**Background**

Inspection crews photograph roofs, masts and power lines from small quadcopters. They own the aircraft and pay for their own repairs. A camera bolted to the belly tilts with every gust, and propeller vibration blurs its picture. They need a two-axis camera gimbal that hangs under the aircraft and holds a small action camera level in roll and pitch.

**Goals**

- Carry one uncased camera, 59 mm wide, 41 mm high and 21 to 30 mm deep, of up to 90 g.
- Hold it level through 45° of roll each way and 90° of pitch each way, at up to 200° a second.
- Keep propeller vibration out of the picture.
- Survive a 10 g landing with the camera on board.
- Let a crew replace one bent frame piece in 30 minutes with hand tools, and keep the rest.

**Constraints**

- Mass without camera: 250 g at most.
- Reach below the belly: 150 mm at most in any attitude, powered or limp.
- Supply: the aircraft's three-cell pack, about 12 V, through its two-pin plug; 6 W in steady running.
- Belly: four M3 clearance holes on one fore-and-aft line. The inner pair is 20 mm apart; the outer pair is 36 to 44 mm apart, depending on the aircraft. Once first fitted, the gimbal must come off by screws reached from inside the aircraft.
- Use: outdoors in dry weather, with sun and dust.
- Volume: 1,500 a year.
- Cost: 60 dollars for parts and labour, to sell at about 120.
- Maker: a small machine shop that assembles by hand. Dedicated tooling may cost 3,000 dollars in all, which pays for one small mould but not a family of them.

## Design

**What the brief asks of the axes**

The camera weighs 0.09 kg, so a 10 g landing puts 0.09 × 98 = 9 N on it. The roll joint also carries the pitch drive and cradle: about 0.175 kg with the camera, or 17 N. In level flight the motors hold only imbalance. At 200° a second they turn at 33 rpm, so speed is easy; smoothness and swing room are the hard parts.

**Decisions**

1. **Direct drive.** A geared servo gives more torque, but its backlash shows in the picture and a landing loads its teeth. A brushless motor on each axis has nothing to strip and gives way when knocked. A motion sensor on the camera tray closes the loop, so the joints need no encoders, which serves the 60 dollars.

2. **Roll outside, pitch inside.** With pitch outermost, looking down would swing the roll motor upward. Its back is 62 mm behind the pitch axis and the plate only 48 mm above, so it would strike. The roll motor therefore sits behind the camera on a post, and the pitch motor beside it.

3. **Roll axis 48 mm below the suspended plate.** The camera starts 1.5 mm from the pitch hub, clear of the screw heads, and ends 43.5 mm from the roll axis. Its top is 18 mm above the pitch axis. At 45° of roll the room left is 48 − 0.707 × (43.5 + 18) = 4.5 mm. With pitch as well, the corner of a 30 mm deep camera swings up towards one of the plate's windows, and I estimate 3.8 mm to the nearest metal.
   Full balance would put the camera 11 mm further out and need a 56 mm post. With the tray lengthened to match, the reach is 8 + 19 + 56 + 68, about 150 mm: the whole allowance. I accept some imbalance instead.

4. **Torque.** The camera is 11 mm short of roll balance: 0.09 × 9.81 × 0.011 = 0.010 N m. With the height offset I estimate 0.012 N m for roll and 0.007 for pitch. A 2208 motor gives 0.075 N m per ampere: 0.03 N m at 0.4 A, and 0.06 N m at stall (12 V over 14.4 ohm). At 128 rpm per volt, 33 rpm takes 0.26 V.

5. **Motors in cups.** A post screwed to the motor's back would put the pitch axis 62 mm ahead of the post. A cup carries the motor from its front rim, so the motor lies behind the post and that distance falls to 43 mm. The cup has a 37 mm outside, a 28.6 mm bore and 0.55 mm of air round the 27.5 mm rotor.

6. **Flat plates, screwed at the corners.** Moulded or cast links would need several tools, which the tooling limit rules out. In steel, the roughly 85 g of cups and links would weigh about 245 g and break the mass limit. They are 6061-T6 instead. The links are 4 mm thick, because an M2 thread in the edge then keeps 1 mm of metal on each side. Each foot sits 0.6 mm deep in its neighbour, which squares the joint. One hub arm serves both axes, as does one cup, so crews stock fewer spares.

7. **Strength at 10 g.**
   - Post: 17 N × 43 mm = 730 N mm. Across the slots 11 × 4 mm remains, so about 25 MPa.
   - Side plate: about 325 N mm on an 11 × 2 mm web, or 44 MPa. The roll arm has the same web and takes up to 17 N × 36 mm, or about 85 MPa, when it hangs over to the side. Level, that moment twists the web: about 60 MPa in shear, against about 160 at yield. The alloy yields near 275 MPa.
   - Airframe plate: 14 N × 22 mm on two bridges of 2.5 × 2 mm, or about 90 MPa, against a yield near 195.
   - Suspended plate, same alloy: 730 N mm on the 20.6 × 1.4 mm left under the post, or about 110 MPa.
   - Roll motor's front bearing: 17 × 56 / 13.5 = 71 N, against a static rating near 180 N.
   - Roll motor's 3 mm shaft: 17 N × 42.5 mm gives about 275 MPa. This is the most stressed piece. Annealed stainless yields near 210, so a hardened shaft must be specified.

8. **Bracket 35 mm long.** When the camera looks down, the sensor's socket under the tray sweeps a 32.7 mm radius towards the roll arm. That leaves 2.3 mm; a 32 mm bracket would let it strike.

9. **Four hollow rubber dampers.** They stand on a 65 mm square between two 2 mm plates of 5052-H32, with 13 mm between the plates' faces. Soft EPDM stands sun and ozone. The controller lies in that gap, where the plates shield it from knocks.

10. **Camera hold.** A 20 mm hook-and-loop strap runs through the tray and a laminate lens plate with a 25 mm opening. It takes every camera depth in the brief without a clamp.

11. **Wiring.** Each motor lead leaves by a notch in its cup. The sensor lead is tied to the side plate, then hangs free for 120 mm round the back of the pitch cup, away from the camera. Slack is tied to the post. The supply has a 2.5 A fuse, and a tie on the board takes the power lead's pull.

**Making 1,500 a year**

- Airframe and suspended plates: laser cut, damper eyes and cord holes chamfered on the router, anodised. The suspended plate is also grooved and tapped. No die to pay for.
- Post, bracket, hub arms and tray: milled from plate. The post, bracket and tray are tapped in the foot in a jig; the hub arms have clearance holes.
- Cups: turned from bar, then notched, drilled and tapped.
- Dampers: transfer moulded over a pin. This is the one mould.
- Lens plate: routed from laminate sheet. Sensor pad: foam tape cut on a steel-rule die.
- Boards: FR4, with the controller's parts all on one side.
- Bought: motors with bearings, screws, spacers, standoffs, plugs, strap, safety cord and ties.

**Assembly**

1. Screw each motor into its cup, then screw the post and the bracket to the cups.
2. Join tray and side plate and stick on the sensor. Join bracket and roll arm.
3. Screw the post to the suspended plate.
4. Fit the controller with the sensor lead already across its back. The plug is 3.2 mm thick and the gap 3 mm, so it can't be threaded later.
5. Screw the roll arm to its rotor, then the side plate to its rotor.
6. Plug in and tie the leads.
7. Snap in the dampers and the airframe plate. Thread the safety cord through both plates and knot it under the suspended plate.
8. Thread the strap and lens plate.
9. Pack four standoffs and eight screws. The crew fits the standoffs once; afterwards four screws from inside the aircraft release the gimbal.

For repair, the strap comes off first. The side plate is then held by three hub screws, two tray screws and a cable tie.

**Check against the brief**

| Target | Verdict |
|---|---|
| 90 g camera, 21 to 30 mm deep | Met: 0.012 N m needed, 0.03 N m continuous |
| ±45° roll, ±90° pitch | Met with the camera against the hub: 3.8 mm clear |
| 200° a second | Voltage ample; response to be tested |
| Vibration | Mount's natural frequency to be worked out against propeller speed, then tested |
| 10 g landing | Frame met; damper pull-out, motor shaft and the blow as the axes give way to be tested |
| Repair in 30 minutes | To be tested |
| 250 g | Likely, not shown: motors 78, cups and links 85, plates 27, dampers 10, the rest about 25, standoffs and their screws 10 = 235 g. Weigh the first set; thin the cups if it is over |
| 150 mm below belly | Met: 8 + 19 + 48 + 58 = 133 mm |
| 12 V, 6 W | Not shown: 2 × 0.4² × 14.4 + 1.2 = 5.8 W without the drivers' losses, and the 3 W limit on each motor allows 7.2 W in all. That limit must come down; bursts reach 2.1 A for half a second |
| Belly holes | Met: 20 mm pair, and slots for 35 to 45 mm |
| Sun and dust | EPDM and anodising serve it; motors have only bearing shields; the controller lies bare under the plates' windows and needs a coating; to be tested |
| 60 dollars; 3,000 dollars of tooling | Not costed, quotes needed before release; shared pieces, flat plates and a single mould serve both |

Still open:

- A camera strapped 3 mm further out has 1.3 mm of clearance. One slid out 10 mm, near balance, has only 34° of roll to one side, short of the 45° asked, so the tray needs an end stop. The controller can't keep to a joint limit yet: the tray's sensor reads only the camera's tilt. A second one must go on the suspended plate.
- There are no brakes or stops, so both axes go limp without power. The camera can then strike the suspended plate and the sensor lead can wind up: both joints need padded stops.

**If the dampers let go in flight**

Only the dampers' flanges carry the gimbal; without a tether, if they pull out, about 0.3 kg of gimbal and camera falls on whoever is below. A slack safety cord therefore joins the suspended plate to the airframe plate. It is a loop of 1.5 mm braided polyester through two 3 mm holes at one rear corner of each plate. The plates can part about 5 mm before it draws tight, which leaves the rubber free to work. Before release, its hold against the jerk of a drop must be tested with the camera on board.

design.py (build123d, millimetres) builds the pieces and their assembly, and ends with product, the parts list, where each made piece names the folder of its shop programs. Part 1 of 2:

FILE: design.py
"""X runs forward along the roll axis. Chain: airframe plate, dampers, suspended plate with
the controller, roll post, roll motor, hub arm, pitch bracket, pitch motor, hub arm, tray."""
import math

from build123d import *


ROLL = 58
PITCH = 163
ROLL_LIMIT, LOOK_DOWN = 45, 90
CAMERA_L, CAMERA_H, CAMERA_GAP, CAMERA_KG = 59, 41, 1.5, 0.09  # uncased action camera, 21 to 30 deep, clear of the hub screws

# ---- Damped mount
SHEET = 2
DAMPER_PITCH = 65
DAMPER_H, DAMPER_D, DAMPER_BORE = 21, 17, 6
FLANGE_D, FLANGE_T, NECK_D = 14.5, 2, 9
COLLAR_D, SHOULDER_D, BARREL_H = 13, 14.8, 6
HOLLOW_D = 12
NECK_R, EYE_BREAK = 0.5, 0.5  # the necks' rounded roots lie in the chamfers of the plates' eyes
WAIST = 27.5  # plate centre to its hollow edges
REAR_EDGE = 36.5
WINDOW_L, WINDOW_W, WINDOW_Y = 53, 16, 12.5
CORD_AT, CORD_PITCH, CORD_HOLE = (-25, -25), 10, 3  # two holes in each plate, either side of the controller's corner
CORD_D, CORD_KNOT, CORD_RISE = 1.5, 3.5, 2.7  # the rise lets the plates part 5 before the cord draws tight
MOUNT_PITCH, MOUNT_HOLE, MOUNT_CENTRE = 20, 3.2, 4  # M3 to the aircraft
MOUNT_SLOT_X, MOUNT_SLOT_L = 20, 8.5
STANDOFF_AF, STANDOFF_L = 5, 10  # they hold the aircraft's belly 8 clear of the damper flanges
KIT_AT, KIT_PITCH = (-59, 13.5), 6
PLATE_TOP = DAMPER_H - FLANGE_T
PLATE_UNDER = PLATE_TOP - SHEET

# ---- Frame links, all from one plate thickness
PLATE = 4
EDGE_BREAK = 0.3
FOOT_W, NECK_W, BLEND_R = 25, 19, 4
SLOT_W, SLOT_PITCH = 4, 8.5
FOOT_SCREWS = 17  # between the two screws of each corner joint
M2, M2_CLEAR, M3, M3_CLEAR = 2, 2.2, 3, 3.2
PAN_M2, PAN_M3, WAFER_M2 = (3.5, 1.3), (5.6, 2.4), (4, 0.5)  # heads, across and high
FOOT_THREAD, THREAD_MOUTH = 7.5, 2.4
HOUSING, HOUSING_PLAY = 0.6, 0.05  # each foot is let into the plate that it is screwed to, which squares it
POST_X = -35  # its rear face
POST_H, POST_FOOT, POST_FLARE, POST_SLOT = 48, 7, 12, 7
BRACKET_L, BRACKET_FOOT, BRACKET_FLARE, BRACKET_SLOT = 35, 5.5, 10, 4
RING_SLOT_END = 16.5  # from the motor axis
ARM_L, ARM_FOOT, ARM_FLARE = 27, 4, 8.5
ARM_SLOT = (8, 21)
HUB_D, HUB_T, HUB_RECESS_D, HUB_BORE = 26, 2, 29, 8
HUB_PCD = 12
TRAY_L, TRAY_R = 67, 3
TRAY_SLOT, TRAY_SLOT_W = (16, 61), 11
STRAP_SLOT, STRAP_SLOT_W, STRAP_SLOT_PITCH = (13.5, 38), 2.5, 19.5

# ---- Motor cup; its angles count from the side, with the carrying link at 270
CUP_D, CUP_BORE, CUP_H, CUP_FLOOR, CUP_EYE = 37, 28.6, 17, 2, 9.5
RING_PCD, RING_THREAD = 32.8, 5
PILOT_D, PILOT_H = 27.6, 2  # centres the motor's base
LIP_D, LIP_H, LIP_GAP = 31.6, 1, 8.4  # three lips between the ring screws centre and clock the ring
RECESS_W, RECESS_ARC, RECESS_H = 4, 92, 1.2  # for each lip, in the ring
NOTCH_ANGLE, NOTCH_W, NOTCH_IN, NOTCH_H, NOTCH_R = 280, 10.5, 13, 5, 2  # passes the motor's plug
BASE_PAIRS = ((19, 45), (16, 135))  # 2208 motor face: M3 pairs, and their angles from the lead
SINK_D = 5.4

# ---- Bought 2208 gimbal motor, 12 teeth and 14 poles; heights count from its base
MOTOR_D, MOTOR_L = 27.5, 23
LEAD_IN = 0.3
BASE_T, TUBE_D, TUBE_TOP, SEAT_D = 4, 10, 19.5, 12
LEAD_SLOT_W, LEAD_SLOT_IN = 5, 6.5
BEARING_D, BEARING_W, BEARING_LOW, TUBE_BORE, SHAFT_D = 8, 4, 2, 7, 3  # 693ZZ
SHIM_D, SHIM_T = 4.4, 0.5
CLIP_GROOVE_D, CLIP_T = 2.8, 0.4  # DIN 471 for a 3 mm shaft
STATOR_Z, STATOR_D, STACK = 7.5, 22, 8
TEETH, TOOTH_W, YOKE_D, SHOE_D, SHOE_GAP = 12, 1.7, 12.8, 20.4, 1.5
COIL_IN, COIL_OUT, END_TURN = 6.7, 9.7, 1.8
FLUX_Z, FLUX_BORE = 6, 25.5
POLES, MAGNET_T, MAGNET_L, MAGNET_ARC = 14, 1.4, 9, 21
CAP_Z, SPIGOT_L, CAP_BORE, CAP_T, CAP_BEVEL = 18, 2, 23.4, 3, 1.5
SPOKES, SPOKE_ANGLE, SPOKE_W, VENT_IN, VENT_R, VENT_FLOOR = 5, 11, 6, 8.5, 2, 19.2
BOSS_D = HUB_BORE - 0.05
SHAFT_L = MOTOR_L + HUB_T
GROOVE_LOW = BEARING_LOW - SHIM_T - CLIP_T
ROTOR_FACE = CUP_FLOOR + MOTOR_L  # from the cup's back
HUB_FACE = ROTOR_FACE + HUB_T

# ---- Controller, in its own frame: parts on top, x forward
BOARD_W, BOARD_T, BOARD_R, BOARD_HOLES, SPACER_H = 52, 1.2, 3, 45, 3
HEADER, PIN, PIN_OUT = 2.54, 0.64, 6  # pitch, square and free length of the pins
MOTOR_STRIP, RECEIVER_STRIP, MOTOR_PLUG_L = 1.5, 5, 14
PIN_HOLE, WIRE_HOLE = 1, 0.85
USB_AT, SENSOR_SOCKET_AT = (21.5, 12), (23, -13)
USB_PEG_PITCH, USB_PEG_D = 4.4, 0.9
RECEIVER_AT = (6, -23.5)  # middle of the outer pin row
MOTOR_HEADERS_AT = ((-22, -4.5), (-22, 4.5))  # roll, pitch
POWER_AT, POWER_PITCH = (11, 18), 4.2
RELIEF_Y, RELIEF_PITCH, RELIEF_HOLE, RELIEF_BAR = 23, 6.8, 3, 5.2  # a cable tie takes the pull on the power lead

# ---- Sensor board
SENSOR_W, SENSOR_L, SENSOR_T, SENSOR_R, PAD_T = 16, 15, 1, 1, 1
SENSOR_OFFSET, SENSOR_Y = 1, 7.5  # on the tray: across it, and from its foot
SENSOR_SOCKET_Y = -4.5
SPARE_HOLES, SPARE_Y, SPARE_HOLE = 5, 6.1, 0.7  # a row of test points along the far edge
PAD_W, PAD_L = SENSOR_W - 1, SENSOR_L - 2
PICO = 1.25  # pin pitch of the sensor lead
GRIP = 0.04  # by which a plug is tight in its socket

# ---- Strap and lens plate
STRAP_W, STRAP_T, TAB_T, TAB_R = 20, 1.2, 1, 9
LENS_L, LENS_W, LENS_T, LENS_D = 44, 32, 1.5, 25
EAR_W, EAR_L, EAR_R = 27, 5.5, 1.5
LENS_SLOT_PITCH, LENS_SLOT_L = 34, 23.5
LENS_AT, LENS_SWING, LENS_DROOP = (-30, 2.2, -22), 34, 7

# ---- Wiring
WIRE_D, LEAD_D, POWER_D, TWIST = 1, 1, 1.8, 16
TIE_W, TIE_T = 2.5, 0.9
POST_TIE, BRACKET_TIE = 11.5, 7.5  # from the foot
ARM_TIE, ARM_TIE_BAR = 19, (5.8, 10.8)  # from the pitch axis, and the bar that it goes round; it takes the sensor lead's pull

# ---- Frames
AXIS_Z = PLATE_TOP + POST_H
ROLL_BACK = POST_X - CUP_H
PITCH_X = ROLL_BACK + HUB_FACE + BRACKET_L
PITCH_BACK = -ARM_L - CUP_H
TRAY_FOOT = PITCH_BACK + HUB_FACE
TRAY_IN = ARM_L - PLATE
BOARD_Z = PLATE_UNDER - SPACER_H

ROLL_FRAME = Pos(0, 0, AXIS_Z) * Rot(ROLL, 0, 0)
PITCH_FRAME = ROLL_FRAME * Pos(PITCH_X, 0, 0) * Rot(0, PITCH - 180, 0)
ROLL_CUP = Location(Plane((ROLL_BACK, 0, AXIS_Z), x_dir=(0, 1, 0), z_dir=(1, 0, 0)))
PITCH_CUP = ROLL_FRAME * Location(Plane((PITCH_X, PITCH_BACK, 0), x_dir=(0, 0, 1), z_dir=(0, 1, 0)))
CUPS = (ROLL_CUP, PITCH_CUP)
STATORS = [cup * Pos(0, 0, CUP_FLOOR) * Rot(0, 0, NOTCH_ANGLE) for cup in CUPS]
ROTORS = [
    ROLL_FRAME * Location(Plane((ROLL_BACK + CUP_FLOOR, 0, 0), x_dir=(0, 0, -1), z_dir=(1, 0, 0))),
    PITCH_FRAME * Location(Plane((0, PITCH_BACK + CUP_FLOOR, 0), x_dir=(-1, 0, 0), z_dir=(0, 1, 0))),
]
TRAY = PITCH_FRAME * Pos(0, TRAY_FOOT, -ARM_L)
BOARD = Pos(0, 0, BOARD_Z) * Rot(180, 0, 0)
SENSOR = TRAY * Pos(SENSOR_OFFSET, SENSOR_Y, -PAD_T) * Rot(0, 180, 0)
LENS = Pos(LENS_AT) * Rot(0, 180 - LENS_SWING, 0) * Rot(0, 0, -LENS_DROOP)

UP = (Align.CENTER, Align.CENTER, Align.MIN)
DOWN = (Align.CENTER, Align.CENTER, Align.MAX)


def polar(r, angle):
    return (r * math.cos(math.radians(angle)), r * math.sin(math.radians(angle)))


def square(side):
    return [(x * side / 2, y * side / 2) for x, y in ((1, 1), (-1, 1), (-1, -1), (1, -1))]


def base_holes(lead):
    """The motor's four mounting holes, for a lead that leaves at that angle."""
    return [polar(span / 2, lead + angle + turn) for span, angle in BASE_PAIRS for turn in (0, 180)]


def header_pins(at, rows, columns):
    """Pin holes of an angled header: columns along its edge, rows from the edge inward."""
    return [(at[0] + row * HEADER, at[1] + (k - (columns - 1) / 2) * HEADER) for row in range(rows) for k in range(columns)]


FOOT_XS = (-FOOT_SCREWS / 2, FOOT_SCREWS / 2)
RING_ANGLES = [90 + 120 * k for k in range(3)]
LIP_ANGLES = [angle - 60 for angle in RING_ANGLES]
RING_HOLES = [polar(RING_PCD / 2, angle) for angle in RING_ANGLES]
HUB_HOLES = [polar(HUB_PCD / 2, 30 + 120 * k) for k in range(3)]
ARM_HOLES = [(x, PLATE / 2 - ARM_L) for x in FOOT_XS]
POST_HOLES = [(POST_X + PLATE / 2, y) for y in FOOT_XS]
CORD_HOLES = [(CORD_AT[0] + x, CORD_AT[1] + y) for x, y in (polar(side * CORD_PITCH / 2, -45) for side in (-1, 1))]
RECEIVER_PINS = [(RECEIVER_AT[0] + y, RECEIVER_AT[1] + x) for x, y in header_pins((0, 0), 3, 2)]
MOTOR_PINS = [header_pins(at, 1, 3) for at in MOTOR_HEADERS_AT]
USB_PEGS = [(USB_AT[0], USB_AT[1] + side * USB_PEG_PITCH / 2) for side in (-1, 1)]
RELIEF_X = POWER_AT[0] + POWER_PITCH / 2
RELIEF_HOLES = [(RELIEF_X + side * RELIEF_PITCH / 2, RELIEF_Y) for side in (-1, 1)]
POWER_PINS = [(POWER_AT[0] + k * POWER_PITCH, POWER_AT[1]) for k in range(2)]
SPARE_PINS = [((k - (SPARE_HOLES - 1) / 2) * HEADER, SPARE_Y) for k in range(SPARE_HOLES)]


# ======== Shared sketches and features

def turned(profile):
    """The half section (radius, height) of a round piece."""
    with BuildSketch(Plane.XZ) as section:
        Polygon(*profile, align=None)
    return section.sketch


def span_slot(x, span, width):
    """A slot along y between the two ends of span."""
    return Pos(x, sum(span) / 2) * SlotOverall(abs(span[1] - span[0]), width, rotation=90, mode=Mode.PRIVATE)


def plate_outline():
    """Four damper eyes joined by hollow edges, with the two windows."""
    half, eye = DAMPER_PITCH / 2, FLANGE_D / 2
    drop = half - WAIST
    hollow = (half**2 + drop**2 - eye**2) / (2 * (eye + drop))
    x, y = half - eye * half / (hollow + eye), half + eye * (hollow - drop) / (hollow + eye)
    tip = half + eye * math.sqrt(0.5)
    with BuildSketch() as outline:
        with BuildLine():
            for k in range(4):
                for arc in (((-x, y), (0, WAIST), (x, y)), ((x, y), (tip, tip), (y, x))):
                    ThreePointArc(*[Vector(p).rotate(Axis.Z, 90 * k) for p in arc])
        make_face()
        with Locations((0, WINDOW_Y), (0, -WINDOW_Y)):
            SlotOverall(WINDOW_L, WINDOW_W, mode=Mode.SUBTRACT)
    return outline.sketch


def link_outline(head_d, length, foot, flare, slot, let_in=0):
    """A round head on a slotted neck that flares to a foot, length away along -y; let_in runs it on into its housing."""
    side = [(NECK_W / 2, 0), (NECK_W / 2, flare - length), (FOOT_W / 2, foot - length), (FOOT_W / 2, -length - let_in)]
    with BuildSketch() as outline:
        Circle(head_d / 2)
        Polygon(*[(-x, y) for x, y in side], *reversed(side), align=None)
        fillet([v for v in outline.vertices() if abs(abs(v.X) - NECK_W / 2) < 0.01], BLEND_R)
        for x in (-SLOT_PITCH / 2, SLOT_PITCH / 2):
            add(span_slot(x, (-slot[0], -slot[1]), SLOT_W), mode=Mode.SUBTRACT)
    return outline.sketch


def ring_outline(length, foot, flare, slot):
    with BuildSketch() as outline:
        add(link_outline(CUP_D, length, foot, flare, (RING_SLOT_END, length - slot), HOUSING))
        Circle(CUP_BORE / 2, mode=Mode.SUBTRACT)
    return outline.sketch


def post_outline():
    return ring_outline(POST_H, POST_FOOT, POST_FLARE, POST_SLOT)


def bracket_outline():
    return ring_outline(BRACKET_L, BRACKET_FOOT, BRACKET_FLARE, BRACKET_SLOT)


def arm_outline():
    return link_outline(HUB_D, ARM_L, ARM_FOOT, ARM_FLARE, ARM_SLOT)


def tray_outline():
    with BuildSketch() as outline:
        with Locations((0, -HOUSING)):
            Rectangle(FOOT_W, TRAY_L + HOUSING, align=(Align.CENTER, Align.MIN))
        fillet(outline.vertices().group_by(Axis.Y)[-1], TRAY_R)
        add(span_slot(0, TRAY_SLOT, TRAY_SLOT_W), mode=Mode.SUBTRACT)
        for x in (-STRAP_SLOT_PITCH / 2, STRAP_SLOT_PITCH / 2):
            add(span_slot(x, STRAP_SLOT, STRAP_SLOT_W), mode=Mode.SUBTRACT)
    return outline.sketch


def lens_outline():
    with BuildSketch() as outline:
        Rectangle(LENS_L - 2 * EAR_L, LENS_W)
        Rectangle(LENS_L, EAR_W)
        fillet([v for v in outline.vertices() if abs(abs(v.Y) - EAR_W / 2) < 0.01], EAR_R)
        Circle(LENS_D / 2, mode=Mode.SUBTRACT)
        with GridLocations(LENS_SLOT_PITCH, 0, 2, 1):
            SlotOverall(LENS_SLOT_L, STRAP_SLOT_W, rotation=90, mode=Mode.SUBTRACT)
    return outline.sketch


def recess_outline():
    """The ring's recess for one lip of the cup, about +x; it is open to the bore."""
    with BuildSketch() as outline:
        SlotArc(CenterArc((0, 0), (LIP_D + HOUSING_PLAY - RECESS_W) / 2, -RECESS_ARC / 2, RECESS_ARC, mode=Mode.PRIVATE), RECESS_W)
    return outline.sketch


def post_housing():
    """The groove in the suspended plate that the post stands in."""
    with BuildSketch() as outline:
        with Locations((POST_X + PLATE / 2, 0)):
            SlotCenterToCenter(FOOT_W, PLATE + HOUSING_PLAY, rotation=90)
    return outline.sketch


def notch_outline():
    """The cup's lead notch: it follows the bore, so that the wall is open over its width, and runs out past the outside."""
    with BuildSketch() as outline:
        with PolarLocations(CUP_D / 2 - 1, 1, NOTCH_ANGLE):
            Rectangle(CUP_D / 3, NOTCH_W)
        Circle(NOTCH_IN, mode=Mode.SUBTRACT)
        fillet(outline.vertices(), NOTCH_R)
    return outline.sketch


def vent_outline():
    """One vent of the rotor cap along +x, between two parallel-sided spokes."""
    half = math.radians(180 / SPOKES)
    edge = lambda x: x * math.tan(half) - SPOKE_W / 2 / math.cos(half)
    out = MOTOR_D / 2 + 2 * VENT_R
    with BuildSketch() as outline:
        Polygon((VENT_IN, -edge(VENT_IN)), (out, -edge(out)), (out, edge(out)), (VENT_IN, edge(VENT_IN)), align=None)
        fillet(outline.vertices().group_by(Axis.X)[0], VENT_R)
    return outline.sketch


def stator_slot():
    """Corners of one winding slot along +x, between two parallel teeth, open to the rim."""
    def flank(d):
        return polar(d / 2, 180 / TEETH - math.degrees(math.asin(TOOTH_W / d)))
    side = [flank(YOKE_D), flank(SHOE_D), (SHOE_D / 2, SHOE_GAP / 2), (STATOR_D / 2 + 0.6, SHOE_GAP / 2)]
    return [(x, -y) for x, y in side] + side[::-1]


def face_edges(part):
    """The edges of a plate's two faces."""
    return part.edges().group_by(Axis.Z)[0] + part.edges().group_by(Axis.Z)[-1]


def foot_mouths(length):
    """The mouths of the two tapped holes in a link's foot, which looks along -y."""
    return [Pos(x, -length - HOUSING, PLATE / 2) * Rot(90, 0, 0) for x in FOOT_XS]


def eye_edges(part):
    """Both edges of a plate's four damper eyes and two cord holes."""
    return [e for e in part.edges().filter_by(GeomType.CIRCLE) if min(abs(e.radius - d / 2) for d in (NECK_D, CORD_HOLE)) < 0.01]


# ======== Mount

def airframe_outline():
    with BuildSketch() as outline:
        add(plate_outline())
        with Locations(square(DAMPER_PITCH)):
            Circle(NECK_D / 2, mode=Mode.SUBTRACT)
        with Locations(CORD_HOLES):
            Circle(CORD_HOLE / 2, mode=Mode.SUBTRACT)
        Circle(MOUNT_CENTRE / 2, mode=Mode.SUBTRACT)
        with GridLocations(MOUNT_PITCH, 0, 2, 1):
            Circle(MOUNT_HOLE / 2, mode=Mode.SUBTRACT)
        with GridLocations(2 * MOUNT_SLOT_X, 0, 2, 1):
            SlotOverall(MOUNT_SLOT_L, MOUNT_HOLE, mode=Mode.SUBTRACT)
    return outline.sketch


def make_airframe_plate():
    with BuildPart() as plate:
        extrude(airframe_outline(), SHEET, dir=(0, 0, 1))
        chamfer(eye_edges(plate), EYE_BREAK)
    return plate.part


def make_standoff():
    """Hexagon M3 standoff, tapped through."""
    with BuildPart() as standoff:
        with BuildSketch():
            RegularPolygon(STANDOFF_AF / 2, 6, major_radius=False, rotation=30)
            Circle(M3 / 2, mode=Mode.SUBTRACT)
        extrude(amount=STANDOFF_L)
    return standoff.part


def suspended_outline():
    with BuildSketch() as outline:
        add(plate_outline())
        with Locations((-REAR_EDGE, 0)):
            Rectangle(REAR_EDGE - WAIST, DAMPER_PITCH, align=(Align.MIN, Align.CENTER))
        fillet([v for v in outline.vertices() if abs(v.X + REAR_EDGE) < 0.01], SHEET / 2)
        with Locations(CORD_HOLES):
            Circle(CORD_HOLE / 2, mode=Mode.SUBTRACT)
        with Locations(square(DAMPER_PITCH)):
            Circle(NECK_D / 2, mode=Mode.SUBTRACT)
    return outline.sketch


def make_suspended_plate():
    with BuildPart() as plate:
        extrude(suspended_outline(), SHEET, dir=(0, 0, 1))
        chamfer(eye_edges(plate), EYE_BREAK)
        extrude(Pos(0, 0, SHEET) * post_housing(), HOUSING, dir=(0, 0, -1), mode=Mode.SUBTRACT)
        with Locations(Pos(0, 0, SHEET)):
            with Locations(square(BOARD_HOLES)):
                Hole(M3 / 2)
            with Locations(POST_HOLES):
                Hole(M2_CLEAR / 2)
    return plate.part


def mirrored(half):
    """The lower half of the damper's section, and its image above the middle."""
    return half + [(r, DAMPER_H - z) for r, z in reversed(half)]


def damper_skin():
    seat, barrel = FLANGE_T + SHEET, (DAMPER_H - BARREL_H) / 2
    side = [(FLANGE_D / 2, 0), (FLANGE_D / 2, FLANGE_T), (NECK_D / 2, FLANGE_T), (NECK_D / 2, seat), (COLLAR_D / 2, seat),
            (SHOULDER_D / 2, seat + 1.5), (SHOULDER_D / 2, barrel - 0.5), (DAMPER_D / 2, barrel)]
    with BuildSketch(Plane.XZ) as section:
        Polygon((0, 0), *mirrored(side), (0, DAMPER_H), align=None)
        fillet(section.vertices().group_by(Axis.X)[-1], 0.8)
        fillet([v for v in section.vertices() if v.X > 0 and abs(v.Y - DAMPER_H / 2) > DAMPER_H / 2 - 0.01], 0.5)
        fillet([v for v in section.vertices() if abs(v.X - NECK_D / 2) < 0.01], NECK_R)
    return section.sketch


def damper_hollow(reach=0):
    """The room inside; reach runs its bore on past both ends."""
    barrel = (DAMPER_H - BARREL_H) / 2
    side = [(0, -reach), (DAMPER_BORE / 2, -reach), (DAMPER_BORE / 2, barrel - 2), (HOLLOW_D / 2, barrel + 1)]
    return turned(mirrored(side))


def make_damper():
    with BuildPart() as damper:
        revolve(damper_skin(), Axis.Z)
        revolve(damper_hollow(), Axis.Z, mode=Mode.SUBTRACT)
    return damper.part


def make_safety_cord():
    """A slack loop through the cord holes of both plates; its knot stands off the suspended plate."""
    x, r = (CORD_PITCH - CORD_HOLE + CORD_D) / 2 + 0.1, CORD_D
    low, top = FLANGE_T - CORD_D / 2 - 0.1, PLATE_TOP + CORD_RISE
    with BuildLine(Plane.XZ) as way:  # its two ends meet inside the knot
        CenterArc((0, top), x, 95, 85)
        Line((-x, top), (-x, low + r))
        CenterArc((r - x, low + r), r, 180, 90)
        Line((r - x, low), (x - r, low))
        CenterArc((x - r, low + r), r, 270, 90)
        Line((x, low + r), (x, top))
        CenterArc((0, top), x, 0, 85)
    path = Wire(way.edges())
    with BuildPart() as cord:
        with BuildSketch(Plane(path @ 0, z_dir=path % 0)):
            Circle(CORD_D / 2)
        sweep(path=path)
        with Locations((0, 0, top + x)):
            Sphere(CORD_KNOT / 2)
    return cord.part


# ======== Frame links

def ring_link(outline, length):
    """z = 0 is the face that the ring screws bear on; the cup meets the other."""
    with BuildPart() as link:
        extrude(outline, PLATE, dir=(0, 0, 1))
        chamfer(face_edges(link), EDGE_BREAK)
        with BuildSketch(Plane.XY.offset(PLATE)):
            with PolarLocations(0, len(LIP_ANGLES), LIP_ANGLES[0]):
                add(recess_outline())
        extrude(amount=-RECESS_H, mode=Mode.SUBTRACT)
        with Locations([(*p, PLATE) for p in RING_HOLES]):
            Hole(M2_CLEAR / 2)
        with Locations(foot_mouths(length)):
            CounterSinkHole(M2 / 2, THREAD_MOUTH / 2, FOOT_THREAD, 90)
    return link.part


def make_roll_post():
    return ring_link(post_outline(), POST_H)


def make_pitch_bracket():
    return ring_link(bracket_outline(), BRACKET_L)


def make_hub_arm():
    """Roll arm and side plate. z = 0 is the outer face, rebated for the bracket or the tray; the recess takes the rotor."""
    with BuildPart() as arm:
        extrude(arm_outline(), PLATE, dir=(0, 0, 1))
        chamfer(face_edges(arm), EDGE_BREAK)
        with Locations((0, 0, HUB_T)):
            Cylinder(HUB_RECESS_D / 2, PLATE, align=UP, mode=Mode.SUBTRACT)
            CounterSinkHole(HUB_BORE / 2, HUB_BORE / 2 + LEAD_IN, counter_sink_angle=90)
        with Locations((0, PLATE - ARM_L, HOUSING)):
            Box(2 * FOOT_W, 2 * PLATE, PLATE, align=(Align.CENTER, Align.MAX, Align.MAX), mode=Mode.SUBTRACT)
        with Locations([(*p, PLATE) for p in HUB_HOLES + ARM_HOLES]):
            Hole(M2_CLEAR / 2)
    return arm.part


def make_camera_tray():
    with BuildPart() as tray:
        extrude(tray_outline(), PLATE, dir=(0, 0, 1))
        chamfer(face_edges(tray), EDGE_BREAK)
        with Locations(foot_mouths(0)):
            CounterSinkHole(M2 / 2, THREAD_MOUTH / 2, FOOT_THREAD, 90)
    return tray.part


def make_lens_plate():
    with BuildPart() as plate:
        extrude(lens_outline(), LENS_T, dir=(0, 0, 1))
    return plate.part


def make_motor_cup():
    r, c, bore, pilot, lip = CUP_D / 2, EDGE_BREAK, CUP_BORE / 2, PILOT_D / 2, LIP_D / 2
    top, seat = CUP_H + LIP_H, CUP_FLOOR + PILOT_H
    with BuildPart() as cup:
        revolve(turned([(CUP_EYE / 2, 0), (r - c, 0), (r, c), (r, CUP_H - c), (r - c, CUP_H), (lip, CUP_H), (lip, top - c), (lip - c, top),
                        (bore + c, top), (bore, top - c), (bore, seat + bore - pilot), (pilot, seat), (pilot, CUP_FLOOR),
                        (CUP_EYE / 2, CUP_FLOOR)]), Axis.Z)
        extrude(notch_outline(), NOTCH_H, dir=(0, 0, 1), mode=Mode.SUBTRACT)
        with Locations([Pos(p) * Rot(180, 0, 0) for p in base_holes(NOTCH_ANGLE)]):
            CounterSinkHole(M3_CLEAR / 2, SINK_D / 2, CUP_FLOOR, 90)
        with Locations([(*p, CUP_H) for p in RING_HOLES]):
            Cylinder(LIP_GAP / 2, LIP_H, align=UP, mode=Mode.SUBTRACT)
            CounterSinkHole(M2 / 2, THREAD_MOUTH / 2, RING_THREAD, 90)
    return cup.part


# ======== Motor: bought whole, wound, balanced and with its bearings preloaded

def make_motor_base():
    """Flange and bearing tube; the lead leaves along +x."""
    c, seat, bore = LEAD_IN, BEARING_D / 2, TUBE_BORE / 2
    low, high = BEARING_LOW + BEARING_W, TUBE_TOP - BEARING_W
    tube, rim = TUBE_D / 2, MOTOR_D / 2
    with BuildPart() as base:
        revolve(turned([(seat + c, 0), (rim - c, 0), (rim, c), (rim, BASE_T), (SEAT_D / 2, BASE_T), (SEAT_D / 2, STATOR_Z),
                        (tube, STATOR_Z), (tube, TUBE_TOP), (seat, TUBE_TOP), (seat, high), (bore, high), (bore, low), (seat, low),
                        (seat, c)]), Axis.Z)
        with BuildSketch():
            with Locations((LEAD_SLOT_IN, 0)):
                SlotOverall(rim, LEAD_SLOT_W, align=(Align.MIN, Align.CENTER))
        extrude(amount=BASE_T, mode=Mode.SUBTRACT)
        with Locations([(*p, BASE_T) for p in base_holes(0)]):
            Hole(M3 / 2, BASE_T)
    return base.part


def make_stator_stack():
    """Interlocked, epoxy-coated laminations."""
    with BuildPart() as stack:
        with BuildSketch():
            Circle(STATOR_D / 2)
            Circle(TUBE_D / 2, mode=Mode.SUBTRACT)
            with PolarLocations(0, TEETH):
                Polygon(*stator_slot(), align=None, mode=Mode.SUBTRACT)
        extrude(amount=STACK)
    return stack.part


def make_winding():
    """Twelve coils round the teeth, and the ring of crossovers that links them in star; turns and slot liners are one solid"""
    with BuildPart() as coil:
        for r, rise in ((COIL_IN, END_TURN - 0.6), (COIL_OUT, END_TURN)):
            with BuildSketch(Plane.YZ.offset(r)):
                half = r * math.tan(math.pi / TEETH) - 0.08
                RectangleRounded(2 * half, STACK + 2 * rise, 0.8 * rise)
        loft()
        Box(STATOR_D, TOOTH_W, STACK, mode=Mode.SUBTRACT)
    with BuildPart() as winding:
        with Locations((0, 0, STACK / 2)):
            with PolarLocations(0, TEETH, 180 / TEETH):
                add(coil.part)
        with BuildSketch(Plane.XY.offset(-0.5)):
            Circle(COIL_IN + 1)
            Circle(COIL_IN + 0.4, mode=Mode.SUBTRACT)
        extrude(amount=-1.2)
    return winding.part


def make_rotor_cap():
    c, rim, spigot, eye = LEAD_IN, MOTOR_D / 2, FLUX_BORE / 2, SHAFT_D / 2
    low, under, top = CAP_Z - SPIGOT_L, MOTOR_L - CAP_T, MOTOR_L + HUB_T
    with BuildPart() as cap:
        revolve(turned([(eye + c, under), (CAP_BORE / 2, under), (CAP_BORE / 2, low), (spigot - c, low), (spigot, low + c),
                        (spigot, CAP_Z), (rim, CAP_Z), (rim, MOTOR_L - CAP_BEVEL), (rim - CAP_BEVEL, MOTOR_L), (BOSS_D / 2, MOTOR_L),
                        (BOSS_D / 2, top - c), (BOSS_D / 2 - c, top), (eye, top), (eye, under + c)]), Axis.Z)
        with BuildSketch(Plane.XY.offset(VENT_FLOOR)):
            with PolarLocations(0, SPOKES, SPOKE_ANGLE + 180 / SPOKES):
                add(vent_outline())
        extrude(amount=MOTOR_L - VENT_FLOOR, mode=Mode.SUBTRACT)
        with Locations([(*p, MOTOR_L) for p in HUB_HOLES]):
            Hole(M2 / 2, CAP_T)
    return cap.part


def make_flux_ring():
    length, bore = CAP_Z - FLUX_Z, FLUX_BORE / 2
    with BuildPart() as ring:
        revolve(turned([(bore, 0), (MOTOR_D / 2, 0), (MOTOR_D / 2, length), (bore + LEAD_IN, length), (bore, length - LEAD_IN)]), Axis.Z)
    return ring.part


def make_magnet():
    """Magnetised across its thickness: north and south face the stator in turn."""
    outer = FLUX_BORE / 2
    with BuildPart() as magnet:
        revolve(turned([(outer - MAGNET_T, 0), (outer, 0), (outer, MAGNET_L), (outer - MAGNET_T, MAGNET_L)]), Axis.Z, MAGNET_ARC)
    return magnet.part


def make_motor_shaft():
    r, c, root, low = SHAFT_D / 2, LEAD_IN, CLIP_GROOVE_D / 2, GROOVE_LOW
    with BuildPart() as shaft:
        revolve(turned([(0, 0), (r - c, 0), (r, c), (r, low), (root, low), (root, low + CLIP_T), (r, low + CLIP_T),
                        (r, SHAFT_L - c), (r - c, SHAFT_L), (0, SHAFT_L)]), Axis.Z)
    return shaft.part


def make_circlip():
    with BuildPart() as clip:
        with BuildSketch():
            with Locations((-0.2, 0)):
                Circle(2.1)
            with Locations((2.3, 0)):
                RectangleRounded(2, 3.6, 0.7)
            Circle(CLIP_GROOVE_D / 2, mode=Mode.SUBTRACT)
            Rectangle(4, 0.4, align=(Align.MIN, Align.CENTER), mode=Mode.SUBTRACT)
            with Locations((2.4, 1), (2.4, -1)):
                Circle(0.45, mode=Mode.SUBTRACT)
        extrude(amount=CLIP_T)
    return clip.part


def sleeve(outer, bore, height):
    with BuildPart() as ring:
        Cylinder(outer / 2, height, align=UP)
        Cylinder(bore / 2, height, align=UP, mode=Mode.SUBTRACT)
    return ring.part


def make_bearing_inner():
    return sleeve(SHIM_D, SHAFT_D, BEARING_W)


def make_bearing_outer():
    """Outer ring with its two shields."""
    r, shield, c = BEARING_D / 2, SHIM_D / 2 + 0.05, 0.15
    side = [(shield, 0.2), (r - 0.7, 0.2), (r - 0.7, 0), (r - c, 0), (r, c)]
    with BuildPart() as ring:
        revolve(turned(side + [(x, BEARING_W - z) for x, z in reversed(side)]), Axis.Z)
    return ring.part


# ======== Screws

def cross_recess(size, top):
    with BuildPart() as recess:
        for angle in (0, 90):
            with BuildSketch(Plane.XZ.rotated((0, 0, angle))):
                Polygon((-size / 2, top), (-size / 6, top - size / 2), (size / 6, top - size / 2), (size / 2, top), align=None)
            extrude(amount=size / 9, both=True)
    return recess.part


def pan_screw(d, length, head, high):
    with BuildPart() as screw:
        Cylinder(head / 2, high, align=UP)
        fillet(screw.edges().sort_by(Axis.Z)[-1], 0.55 * high)
        Cylinder(d / 2, length, align=DOWN)
        chamfer(screw.edges().sort_by(Axis.Z)[0], 0.12 * d)
        add(cross_recess(min(0.6 * head, high + 0.6 * d), high), mode=Mode.SUBTRACT)
    return screw.part


def make_base_screw():
    """Countersunk M3 x 6 with the small 5 mm head."""
    with BuildPart() as screw:
        revolve(turned([(0, -6), (1.2, -6), (1.5, -5.7), (1.5, -1.2), (2.5, -0.2), (2.5, 0), (0, 0)]), Axis.Z)
        add(cross_recess(3, 0), mode=Mode.SUBTRACT)
    return screw.part


# ======== Boards, sockets and plugs

def make_controller():
    with BuildPart() as board:
        with BuildSketch():
            RectangleRounded(BOARD_W, BOARD_W, BOARD_R)
            for places, d in ((square(BOARD_HOLES), M3_CLEAR), (RECEIVER_PINS + USB_PEGS + sum(MOTOR_PINS, []), PIN_HOLE),
                              (POWER_PINS, WIRE_HOLE), (RELIEF_HOLES, RELIEF_HOLE)):
                with Locations(places):
                    Circle(d / 2, mode=Mode.SUBTRACT)
        extrude(amount=BOARD_T)
    return board.part


def make_sensor_board():
    with BuildPart() as board:
        with BuildSketch():
            RectangleRounded(SENSOR_W, SENSOR_L, SENSOR_R)
            with Locations(SPARE_PINS):
                Circle(SPARE_HOLE / 2, mode=Mode.SUBTRACT)
        extrude(amount=SENSOR_T)
    return board.part


def make_sensor_pad():
    """Double-sided foam tape"""
    with BuildPart() as pad:
        with BuildSketch():
            RectangleRounded(PAD_W, PAD_L, SENSOR_R)
        extrude(amount=PAD_T)
    return pad.part


def make_usb_socket():
    """USB mini-B, its mouth toward +x."""
    side = [(3.3, 0), (3.3, 1.2), (3.85, 1.9), (3.85, 3.9)]
    with BuildPart() as socket:
        with BuildSketch(Plane.YZ.offset(5.9)) as shell:
            Polygon(*side, *[(-y, z) for y, z in reversed(side)], align=None)
        extrude(amount=-9.2)
        with BuildSketch(Plane.YZ.offset(5.9)):
            add(offset(shell.sketch_local, -0.4, mode=Mode.PRIVATE))
            with Locations((0, 2.4)):
                Rectangle(5, 1.2, mode=Mode.SUBTRACT)
        extrude(amount=-6, mode=Mode.SUBTRACT)
        with GridLocations(0, USB_PEG_PITCH, 1, 2):
            Cylinder(USB_PEG_D / 2, 1, align=DOWN)
    return socket.part


def make_sensor_socket():
    """Molex PicoBlade 53261, four poles, its mouth toward +x."""
    with BuildPart() as socket:
        with Locations((0.5, 0, 0)):
            Box(4.2, 3 * PICO + 3, 3.4, align=UP)
            Box(2.6, 3 * PICO + 6.4, 1.8, align=UP)
        with Locations((1.1, 0, 0.5)):
            Box(3, 3 * PICO + 1.8, 2.4, align=UP, mode=Mode.SUBTRACT)
        with Locations((1.1, 3 * PICO / 2 + 1, 0.5)):
            Box(3, 0.6, 0.8, align=UP, mode=Mode.SUBTRACT)  # keyway
    return socket.part


def make_sensor_plug():
    with BuildPart() as plug:
        with Locations((1.1, 0, 0.5)):
            Box(3, 3 * PICO + 1.8 + GRIP, 2.4, align=UP)
        with Locations((1.1, 3 * PICO / 2 + 1, 0.5)):
            Box(3, 0.6, 0.8, align=UP)  # key
        with Locations((3.1, 0, 0.2)):
            Box(1, 3 * PICO + 3, 3.2, align=UP)
    return plug.part


def angled_header(rows, columns, body):
    """Pins on a 2.54 grid that rise from the board and point along -x; body: from the first row to the strip."""
    with BuildPart() as header:
        with Locations((-body - HEADER / 2, 0, 0)):
            Box(HEADER, columns * HEADER, rows * HEADER, align=UP)
        for x, y in header_pins((0, 0), rows, columns):
            z = x + HEADER / 2
            with Locations((x, y, z + PIN / 2)):
                Box(PIN, PIN, z + PIN / 2 + BOARD_T + 1, align=DOWN)
            with Locations((x, y, z)):
                Box(x + body + HEADER + PIN_OUT, PIN, PIN, align=(Align.MAX, Align.CENTER, Align.CENTER))
    return header.part


def make_motor_plug():
    """Three-pole 2.54 mm crimp housing, its mouth at x = 0."""
    with BuildPart() as plug:
        Box(MOTOR_PLUG_L, 3 * HEADER, HEADER, align=(Align.MAX, Align.CENTER, Align.MIN))
        with Locations([(0, y, HEADER / 2) for _, y in header_pins((0, 0), 1, 3)]):
            Box(PIN_OUT + 0.5, PIN - GRIP, PIN - GRIP, align=(Align.MAX, Align.CENTER, Align.CENTER), mode=Mode.SUBTRACT)
        with Locations([(-7, y, HEADER) for _, y in header_pins((0, 0), 1, 3)]):
            Box(3, 1.5, 0.4, align=DOWN, mode=Mode.SUBTRACT)  # latch windows
    return plug.part


def make_power_plug():
    """JST RCY housing, two poles; the wires enter at x = 0."""
    along = (Align.MIN, Align.CENTER, Align.CENTER)
    with BuildPart() as plug:
        Box(10, 6.3, 3.4, align=along)
        with Locations((10, 0, 0)):
            Box(10, 7.2, 4, align=along)
        with Locations((11.5, 0, 0)):
            Box(8.5, 5.9, 2.8, align=along, mode=Mode.SUBTRACT)
        with Locations([(11.5, y, 0) for y in (-1.25, 1.25)]):
            Box(5, PIN, PIN, align=along)
        with Locations([(0, y, 0) for y in (-1.25, 1.25)]):
            Box(3, 2, 2.2, align=along, mode=Mode.SUBTRACT)
    return plug.part


def cable_tie(across, deep, bar=SLOT_PITCH - SLOT_W, thickness=PLATE, head=None):
    """Round a bar of a plate and round the wires behind it (-y); its head stands beside them or at head, and its tail is cut off."""
    with BuildSketch() as held:
        Rectangle(bar, thickness, align=(Align.CENTER, Align.MIN))
        Rectangle(bar, deep / 2, align=(Align.CENTER, Align.MAX))
        with Locations((0, -0.4 - deep / 2)):
            RectangleRounded(across, deep, 0.48 * min(across, deep))
    with BuildPart() as tie:
        with BuildSketch():
            add(offset(held.sketch, TIE_T, mode=Mode.PRIVATE))
        extrude(amount=TIE_W / 2, both=True)
        with Locations(head or (-across / 2 - 1.6, -0.4 - max(deep, 3.6) / 2)):
            Box(3, 3.6, 4.2)  # head
        extrude(held.sketch, TIE_W, both=True, mode=Mode.SUBTRACT)
    return tie.part


# ======== Strap

def on_lens(along, off):
    """A strap station beside the lens plate: its upper and lower edge."""
    return [(LENS * Pos(along, y, off)).position for y in (STRAP_W / 2, -STRAP_W / 2)]


def on_tray(x, z, top=17.5):
    return [Vector(x, top, z), Vector(x, top - STRAP_W, z)]


def strap_stations():
    """From the welded eye on the lens plate, through both tray slots, round the slack loop and back through the plate."""
    slot, eye, end = STRAP_SLOT_PITCH / 2, LENS_SLOT_PITCH / 2, LENS_L / 2
    near, far = LENS_T + 1, -1
    return [
        on_lens(-eye + 0.4, 5.4), on_lens(-eye + 0.1, 3), on_lens(-eye - 0.1, 0.4), on_lens(-eye - 1.6, far), on_lens(-end + 0.6, far),
        on_lens(-end - 1, 0.8), on_lens(-end + 0.5, 3.2), on_lens(-eye - 1.6, 6),
        on_tray(-slot, -TRAY_IN + 1.5), on_tray(-slot, -ARM_L + 2), on_tray(-slot + 0.2, -ARM_L - 0.6), on_tray(-7.5, -ARM_L - 3.4),
        on_tray(0, -ARM_L - 4.4), on_tray(7, -ARM_L - 3.9), on_tray(slot + 0.7, -ARM_L - 2.5),
        on_tray(slot, -ARM_L + 0.2), on_tray(slot, -ARM_L + 2.5), on_tray(slot, -TRAY_IN + 1.5),
        *[[Vector(top), Vector(low)] for top, low in (
            ((7.5, 14, -15), (8.5, -5.5, -17)), ((3, 11.5, -8.5), (5, -8, -12.5)), ((-2.5, 9.5, -3.5), (0, -9.5, -8.5)),
            ((-9, 7, 1.5), (-6, -11, -5.5)), ((-16.5, 5, 3.5), (-14, -12, -4)), ((-24.5, 4, 1.5), (-23, -12, -3.5)),
            ((-32, 5, -5.5), (-30, -13, -8.5)), ((-38, 7.5, -13.5), (-35.5, -12, -16)))],
        on_lens(eye - 4, -5), on_lens(eye - 0.3, -1.8), on_lens(eye + 0.1, 1.1), on_lens(eye + 1.6, near), on_lens(end - 0.6, near),
        on_lens(end + 1, 0.7), on_lens(end - 0.6, -1.8), on_lens(eye + 0.6, -3.6),
    ]


def band(stations, inner, outer, start=0.0, stop=1.0, steps=160, nose=0):
    """Webbing along the stations, between two offsets from its middle; nose rounds the corners of its first end."""
    run = [0.0]
    for a, b in zip(stations, stations[1:]):
        run.append(run[-1] + (b[0] - a[0]).length)
    top, low = (Edge.make_spline([s[k] for s in stations], parameters=run) for k in (0, 1))
    rails = [[], [], [], []]
    for k in range(steps + 1):
        along = (stop - start) * run[-1] * (k / steps) ** (2 if nose else 1)
        t = start * run[-1] + along
        a, b = (Vector(edge.geom_adaptor().Value(t)) for edge in (top, low))
        side = Vector(top.geom_adaptor().DN(t, 1)).cross(a - b).normalized()
        trim = (b - a) / STRAP_W * (nose - math.sqrt(nose**2 - max(nose - along, 0) ** 2))
        a, b = a + trim, b - trim
        for rail, p in zip(rails, (a + side * inner, a + side * outer, b + side * outer, b + side * inner)):
            rail.append(p)
    edges = [Edge.make_spline(rail, parameters=list(range(steps + 1))) for rail in rails]
    faces = [Face.make_surface_from_curves(edges[k - 1], edges[k]) for k in range(4)]
    faces += [Face(Wire.make_polygon([rail[k] for rail in rails])) for k in (0, -1)]
    return Solid(Shell(faces)).fix()


def make_strap():
    return band(strap_stations(), -STRAP_T / 2, STRAP_T / 2, steps=320)


def make_hook_tab():
    """The strap's hooked end, pressed onto the pile outside the loop."""
    return band(strap_stations(), -STRAP_T / 2 - TAB_T, -STRAP_T / 2, 0.61, 0.89, 80, TAB_R)


# ======== Wires

def strands(way, across, spots, twist=None, step=3):
    """Wires that run together along way, [(body, point), ...], each at its spot in the bundle's section.

    A "free" stretch is the slack at a joint.
    """
    frames = {"base": Location(), "free": Location(), "roll": ROLL_FRAME, "pitch": PITCH_FRAME}
    points = [(frames[body] * Pos(p)).position for body, p in way]
    curve = Edge.make_spline(points)
    marks = [curve.param_at_point(p) for p in points]
    count, side = round(curve.length / step), Vector(across)
    wires = [[] for _ in spots]
    for k in range(count + 1):
        at, ahead = curve @ (k / count), curve % (k / count)
        body = way[min(range(len(way)), key=lambda i: abs(marks[i] - k / count))][0]
        side = (side - ahead * side.dot(ahead)).normalized()
        rate = 2 * math.pi / twist if twist else 0
        u = side.rotate(Axis((0, 0, 0), ahead), math.degrees(rate * curve.length * k / count))
        for wire, (a, b) in zip(wires, spots):
            out = u * a + ahead.cross(u) * b
            heading = (ahead + ahead.cross(out) * rate).normalized()
            if body != "free":
                wire.append([body, [round(v, 2) for v in at + out], [round(v, 3) for v in heading]])
    return wires


def riding(body, *points):
    return [(body, p) for p in points]


def spot(place, *point):
    return list((place * Pos(*point)).position)


def heading(place, *way):
    return list((place * Pos(*way)).position - place.position)

if __name__ == "__main__":
    damper, arm, cup, base, stack = make_damper(), make_hub_arm(), make_motor_cup(), make_motor_base(), make_stator_stack()
    winding, cap, flux, magnet, shaft = make_winding(), make_rotor_cap(), make_flux_ring(), make_magnet(), make_motor_shaft()
    inner, outer, shim, clip = make_bearing_inner(), make_bearing_outer(), sleeve(SHIM_D, SHAFT_D, SHIM_T), make_circlip()
    base_screw, hub_screw, ring_screw = make_base_screw(), pan_screw(M2, 5, *PAN_M2), pan_screw(M2, 8, *PAN_M2)
    frame_screw, board_screw = pan_screw(M2, 10, *PAN_M2), pan_screw(M3, 6, *PAN_M3)
    tray_screw = pan_screw(M2, 10, *WAFER_M2)  # passes over the bracket's cable tie
    spacer, standoff = sleeve(6, M3_CLEAR, SPACER_H), make_standoff()
    socket, plug, motor_header, motor_plug = make_sensor_socket(), make_sensor_plug(), angled_header(1, 3, MOTOR_STRIP), make_motor_plug()
    flip, ring_face = Rot(180, 0, 0), Pos(0, 0, CUP_H + PLATE) * Rot(0, 180, 0)
    poles = [Rot(0, 0, 360 * k / POLES) * Pos(0, 0, CAP_Z - SPIGOT_L - MAGNET_L) for k in range(POLES)]
    arm_tie = cable_tie(2.6, 2.6, PLATE, ARM_TIE_BAR[1] - ARM_TIE_BAR[0], head=(0, -4.8))
    seats = (BEARING_LOW, TUBE_TOP - BEARING_W)
    arms = [rotor * Pos(0, 0, MOTOR_L + HUB_T) * Rot(0, 180, 0) for rotor in ROTORS]
    sockets = [BOARD * Pos(*SENSOR_SOCKET_AT, BOARD_T), SENSOR * Pos(0, SENSOR_SOCKET_Y, SENSOR_T) * Rot(0, 0, -90)]
    headers = [BOARD * Pos(*at, BOARD_T) for at in MOTOR_HEADERS_AT]
    power_plug = Location(Plane((-55.5, -27, 26.5), x_dir=(7, 14, 12), z_dir=(4, -14, 14)))
    kit = [Pos(KIT_AT) * Pos(column * KIT_PITCH, row * KIT_PITCH) for row in range(3) for column in range(4)]

    assembly = Compound(children=[
        Pos(0, 0, FLANGE_T) * make_airframe_plate(),  # Airframe plate-1
        Pos(0, 0, PLATE_UNDER) * make_suspended_plate(),  # Suspended plate-1
        *[Pos(p) * Rot(0, 0, 225 + 90 * k) * damper for k, p in enumerate(square(DAMPER_PITCH))],  # Damper
        ROLL_CUP * ring_face * make_roll_post(),  # Roll post-1
        PITCH_CUP * ring_face * make_pitch_bracket(),  # Pitch bracket-1
        *[place * arm for place in arms],  # Hub arm
        TRAY * make_camera_tray(),  # Camera tray-1
        *[place * cup for place in CUPS],  # Motor cup
        *[place * base for place in STATORS],  # Motor base
        *[place * Pos(0, 0, STATOR_Z) * stack for place in STATORS],  # Stator stack
        *[place * Pos(0, 0, STATOR_Z) * winding for place in STATORS],  # Winding
        *[place * Pos(0, 0, z) * outer for place in STATORS for z in seats],  # Bearing outer
        *[place * Pos(0, 0, z) * inner for place in ROTORS for z in seats],  # Bearing inner
        *[place * cap for place in ROTORS],  # Rotor cap
        *[place * Pos(0, 0, FLUX_Z) * flux for place in ROTORS],  # Flux ring
        *[place * pole * magnet for place in ROTORS for pole in poles[0::2]],  # Magnet north
        *[place * pole * magnet for place in ROTORS for pole in poles[1::2]],  # Magnet south
        *[place * shaft for place in ROTORS],  # Motor shaft
        *[place * Pos(0, 0, z) * shim for place in ROTORS for z in (BEARING_LOW - SHIM_T, TUBE_TOP)],  # Shim
        *[place * Pos(0, 0, GROOVE_LOW) * clip for place in ROTORS],  # Circlip
        *[place * Pos(p) * flip * base_screw for place in CUPS for p in base_holes(NOTCH_ANGLE)],  # Base screw
        *[place * Pos(*p, CUP_H + PLATE) * ring_screw for place in CUPS for p in RING_HOLES],  # Ring screw
        *[place * Pos(p) * flip * hub_screw for place in arms for p in HUB_HOLES],  # Hub screw
        *[arms[0] * Pos(*p, PLATE) * frame_screw for p in ARM_HOLES],  # Bracket screw
        *[arms[1] * Pos(*p, PLATE) * tray_screw for p in ARM_HOLES],  # Tray screw
        *[Pos(*p, PLATE_UNDER) * flip * ring_screw for p in POST_HOLES],  # Post screw
        BOARD * make_controller(),  # Controller-1
        *[Pos(*p, BOARD_Z) * spacer for p in square(BOARD_HOLES)],  # Board spacer
        *[BOARD * Pos(*p, BOARD_T) * board_screw for p in square(BOARD_HOLES)],  # Board screw
        BOARD * Pos(*USB_AT, BOARD_T) * make_usb_socket(),  # USB socket-1
        BOARD * Pos(*RECEIVER_AT, BOARD_T) * Rot(0, 0, 90) * angled_header(3, 2, RECEIVER_STRIP),  # Receiver header-1
        *[place * motor_header for place in headers],  # Motor header
        *[place * Pos(-MOTOR_STRIP - HEADER, 0, 0) * motor_plug for place in headers],  # Motor plug
        *[place * socket for place in sockets],  # Sensor socket
        *[place * plug for place in sockets],  # Sensor plug
        power_plug * make_power_plug(),  # Power plug-1
        SENSOR * make_sensor_board(),  # Sensor board-1
        SENSOR * Pos(0, 0.5, -PAD_T) * make_sensor_pad(),  # Sensor pad-1
        ROLL_CUP * Pos(0, POST_TIE - POST_H, CUP_H) * Rot(90, 0, 0) * Rot(0, 180, 0) * cable_tie(14, 11),  # Post tie-1
        PITCH_CUP * Pos(0, BRACKET_TIE - BRACKET_L, CUP_H) * Rot(90, 0, 0) * cable_tie(7.5, 4.5),  # Bracket tie-1
        arms[1] * Pos(-ARM_TIE_BAR[1], -ARM_TIE, PLATE / 2) * Rot(90, 0, -90) * arm_tie,  # Arm tie-1
        BOARD * Pos(RELIEF_X, RELIEF_Y, BOARD_T) * Rot(-90, 0, 0) * cable_tie(RELIEF_BAR, POWER_D, RELIEF_BAR, BOARD_T),  # Power tie-1
        PITCH_FRAME * LENS * make_lens_plate(),  # Lens plate-1
        PITCH_FRAME * make_strap(),  # Strap-1
        PITCH_FRAME * make_hook_tab(),  # Hook tab-1
        Pos(CORD_AT) * Rot(0, 0, -45) * make_safety_cord(),  # Safety cord-1
        *[place * standoff for place in kit[:4]],  # Standoff
        *[place * Pos(0, 0, PAN_M3[1]) * flip * board_screw for place in kit[4:]],  # Mount screw
    ])

    # Supply: 12 V from the aircraft's 3S pack, through the power plug and a 2.5 A fuse; pulling the plug stops it.
    # It gives 0.4 A running, and 2.1 A for half a second with both motors at full drive (1 A each, one phase against the other two).
    # 5 V, 0.1 A: the controller's 78M05, for the processor, the USB bridge and the sensor lead. 3.3 V, 5 mA: the sensor board's regulator.
    # Roll motor: three-phase driver U4, rear header J5, roll lead. Pitch motor: U5, rear header J6, pitch lead.
    # Both drivers sleep while the processor is in reset, and a shunt and comparator hold each motor's lasting power to 3 W.
    # MPU-6050 on the tray: I2C of the processor, level shifters Q1 and Q2, front socket J3, twisted lead. There is no brake, encoder or fan.
    def from_motor(body, k):
        home = ROLL_FRAME.inverse() if body == "roll" else Location()
        return riding(body, *[spot(home * STATORS[k], *p) for p in ((8.8, 0, 5.8), (9.2, 0, 3.4), (12, 0, 1.2), (16, 0, 0.8))])

    def into_plug(k):
        return riding("base", *[spot(headers[k], -MOTOR_STRIP - HEADER - MOTOR_PLUG_L - d, 0, HEADER / 2) for d in (1.5, 0)])

    # The sensor lead turns along the side plate's foot, inboard of the bracket, and is tied to the plate's front edge, which never
    # passes over the bracket. From there 120 mm hang free round the back of the pitch cup, away from the camera and the joint's gap.
    sensor_way = [
        *riding("pitch", (1, -17.6, -30.7), (0.1, -19.7, -30.6), (-2.6, -20.5, -30.2), (-8, -20.1, -29.3), (-12.6, -19.6, -28.6),
                (-14.7, -19.2, -25.4), (-13.7, -19, -21.8), (-12.5, -19, -ARM_TIE), (-13, -18.8, -15.6), (-16.2, -17.6, -12.6),
                (-20.5, -15.4, -11), (-25.5, -15, -10.6), (-28, -19, -10.8), (-26.4, -26, -11), (-22.6, -35, -10.4), (-20, -42.5, -9.2),
                (-15, -47.2, -6.6), (-10, -48.6, -4)),
        *riding("free", spot(PITCH_FRAME, -5, -49, 0.5)),
        *riding("roll", (2, -49, 6), (-3, -47.6, 10.6), (-7.6, -42.6, 13.4), (-10, -36, 13.6), (-11.4, -31, 10.6), (-13.2, -29.6, 5.4),
                (-17.5, -29.5, 1.8), (-23, -29.4, 1.6), (-31, -30, 3), (-40, -33, 5)),
        *riding("free", (-49, -24, 41.5), (-55, -25, 45), (-56.5, -23.5, 52)),
        *riding("base", (-56, -17, 55.5), (-55.5, -8, 52), (-53, -3, 46.5), (-46, -3.5, 40), (-40, -4, 31), (-39.5, -6, 23),
                (-39.4, -10.5, 17.4), (-34.5, -13.5, 15.4), (-26, -13, 15.5), (-17, -7, 15.5), (-8, 3.5, 15.5), (3, 7.5, 15.5), (13, 10, 15.5),
                (21, 14.6, 15.5), (26.8, 19.4, 15.5), (29.8, 18.7, 14.8), (31, 16.3, 13.3), (29.7, 13.9, 11.7), (26.6, 13, 11.1)),
    ]
    roll_way = [
        *from_motor("base", 0),
        *riding("base", (-47.5, 3.5, 46.5), (-42.5, 4, 41), (-38, 4.5, 32), (-38.3, 6.2, 24), (-38.6, 7.1, 19), (-38.8, 5.8, 15.8), (-38.8, 2.5, 14.4),
                (-38.8, -0.8, 15.8), (-38.6, -2.1, 19), (-38, -1, 30), (-38.3, -0.2, 39.5), (-38.6, 1.2, 42.9), (-39, 4.6, 44.3), (-39.5, 8, 42.9),
                (-40, 8.8, 39.5), (-41, 4.6, 31), (-42.5, 4.5, 24), (-45.5, 4.5, 18.5), (-45.3, 4.5, 13.6)),
        *into_plug(0),
    ]
    pitch_way = [
        *from_motor("roll", 1),
        *riding("roll", (-10, -40.5, 3.5), (-12, -37, 2), (-12.5, -33, -0.8), (-17.5, -30, -1.8), (-24, -30, -1.8), (-33, -32.5, -0.5), (-41, -36.5, 1)),
        *riding("free", (-48, -24, 36), (-55, -23, 39.5), (-58, -20.5, 47)),
        *riding("base", (-58, -13, 50), (-56.5, -3.5, 45), (-50, 1, 43.5), (-43.5, 1, 40.5), (-41.3, 0.6, 31), (-41.6, 0.8, 21), (-42.2, 1.2, 17.6),
                (-45, 1.4, 16.2), (-47.6, 1.8, 18.4), (-47.2, 2.4, 23), (-44.4, 2.6, 30), (-45, 2.6, 35.5), (-46, 0, 38.4), (-45.2, -2.8, 35.5),
                (-44.2, -2.8, 30), (-44.6, -3.6, 24), (-46.2, -4.5, 18.5), (-45.3, -4.5, 13.6)),
        *into_plug(1),
    ]
    red_slack = ((11.8, -28, 11.2), (9.5, -35, 11.8), (5, -40, 14), (-2, -42, 14.5), (-13, -43, 11), (-28, -43.5, 6.5), (-43, -41, 5),
                 (-55.5, -37, 7), (-61, -34, 13))
    black_slack = ((14, -28, 11.6), (12.5, -35, 13.8), (8, -40, 17), (1, -42, 17), (-10, -45, 14), (-25, -45.5, 8), (-40, -43, 7),
                   (-52, -39.5, 10), (-57, -36.5, 15))
    power_ways = [
        riding("base", spot(BOARD, *pin, BOARD_T + 0.6), spot(BOARD, RELIEF_X + side * (POWER_D / 2 + 0.1), RELIEF_Y, BOARD_T + 0.4 + POWER_D / 2),
               *slack, *[spot(power_plug, x, -side * 1.25, 0) for x in (-3, 2.5)])
        for pin, side, slack in zip(POWER_PINS, (-1, 1), (red_slack, black_slack))
    ]
    ribbon = [(k * LEAD_D, 0) for k in (-1, 0, 1)]
    wiring = [
        (WIRE_D, ("red", "black", "yellow", "white"), strands(sensor_way, (1, 0, 0), square(WIRE_D), TWIST)),
        (LEAD_D, ("brown", "red", "orange"), strands(roll_way, heading(STATORS[0], 0, 1, 0), ribbon)),
        (LEAD_D, ("brown", "red", "orange"), strands(pitch_way, heading(STATORS[1], 0, 1, 0), ribbon)),
        *[(POWER_D, (colour,), strands(way, (1, 0, 0), [(0, 0)])) for colour, way in zip(("red", "black"), power_ways)],
    ]

    def named(name, *numbers):
        return [f"{name}-{k}" for k in numbers]

    def share(name, each, n):
        """The copies of a piece that belong to motor n."""
        return named(name, *range(each * (n - 1) + 1, each * n + 1))

    def stator_copies(n):
        return [*[f"{name}-{n}" for name in ("Motor base", "Stator stack", "Winding")], *share("Bearing outer", 2, n)]

    def rotor_copies(n):
        return [*[f"{name}-{n}" for name in ("Rotor cap", "Flux ring", "Motor shaft", "Circlip")], *share("Magnet north", POLES // 2, n),
                *share("Magnet south", POLES // 2, n), *share("Bearing inner", 2, n), *share("Shim", 2, n)]

    def put(copies, way=None, travel=30):
        step = {"put": [copies] if isinstance(copies, str) else copies}
        return step if way is None else {**step, "from": way, "travel": travel}

    def drive_steps(n):
        """The motor is screwed into its cup, and the cup to its ring."""
        front, back = heading(CUPS[n - 1], 0, 0, 1), heading(CUPS[n - 1], 0, 0, -1)
        return {"group": f"drive {n}", "steps": [
            put(f"Motor cup-{n}"), put(stator_copies(n) + rotor_copies(n), front), put(share("Base screw", 4, n), back, 10),
            put(("Roll post-1", "Pitch bracket-1")[n - 1], front, 15), put(share("Ring screw", 3, n), front, 10)]}

    def thread(d, pitch, start, end):
        return [{"male": True, "d": d, "pitch": pitch, "from": [0, 0, start], "to": [0, 0, end]}]

    def tapped(d, pitch, places, start, end):
        return [{"male": False, "d": d, "pitch": pitch, "from": [*p, start], "to": [*p, end]} for p in places]

    def made(folder, material, finish, **more):
        return {"folder": folder, "material": material, "finish": finish, **more}

    def bought(name, finish, material, grams, **more):
        return {"bought": name, "finish": finish, "material": material, "grams": grams, **more}

    def screw(name, finish, grams, threads):
        return bought(f"{name}, class 8.8, with thread-locking patch", finish, "steel", grams, threads=threads)

    ALLOY, ANODISED, NICKEL, BLACK = "aluminium 6061-T6", "#151518 anodised aluminium", "chrome", "blackened steel"
    MOTOR = "brushless gimbal motor 2208, 12 teeth, 14 poles, 14.4 ohm, 128 rpm/V, 12 V 0.4 A, 39 g, with lead"
    HOOK_AND_LOOP = "hook-and-loop strap 20 x 200 with hook tab"
    above, below, forward, rear = [0, 0, 1], [0, 0, -1], [1, 0, 0], [-1, 0, 0]
    outboard, inboard = heading(PITCH_FRAME, 0, -1, 0), heading(PITCH_FRAME, 0, 1, 0)
    off_tray = heading(SENSOR, 0, 0, 1)
    camera = spot(PITCH_FRAME, 0, TRAY_FOOT + CAMERA_GAP + CAMERA_L / 2, CAMERA_H / 2 - TRAY_IN)

    product = {
        "name": "Two-axis brushless camera gimbal",
        "yearly": 1500,
        "pieces": {
            "Airframe plate": made("airframe_plate", "aluminium 5052-H32", ANODISED),
            "Suspended plate": made("suspended_plate", "aluminium 5052-H32", ANODISED),
            "Damper": made("damper", "rubber EPDM", "#26262a rubber"),  # 45 Shore A
            "Roll post": made("roll_post", ALLOY, ANODISED),
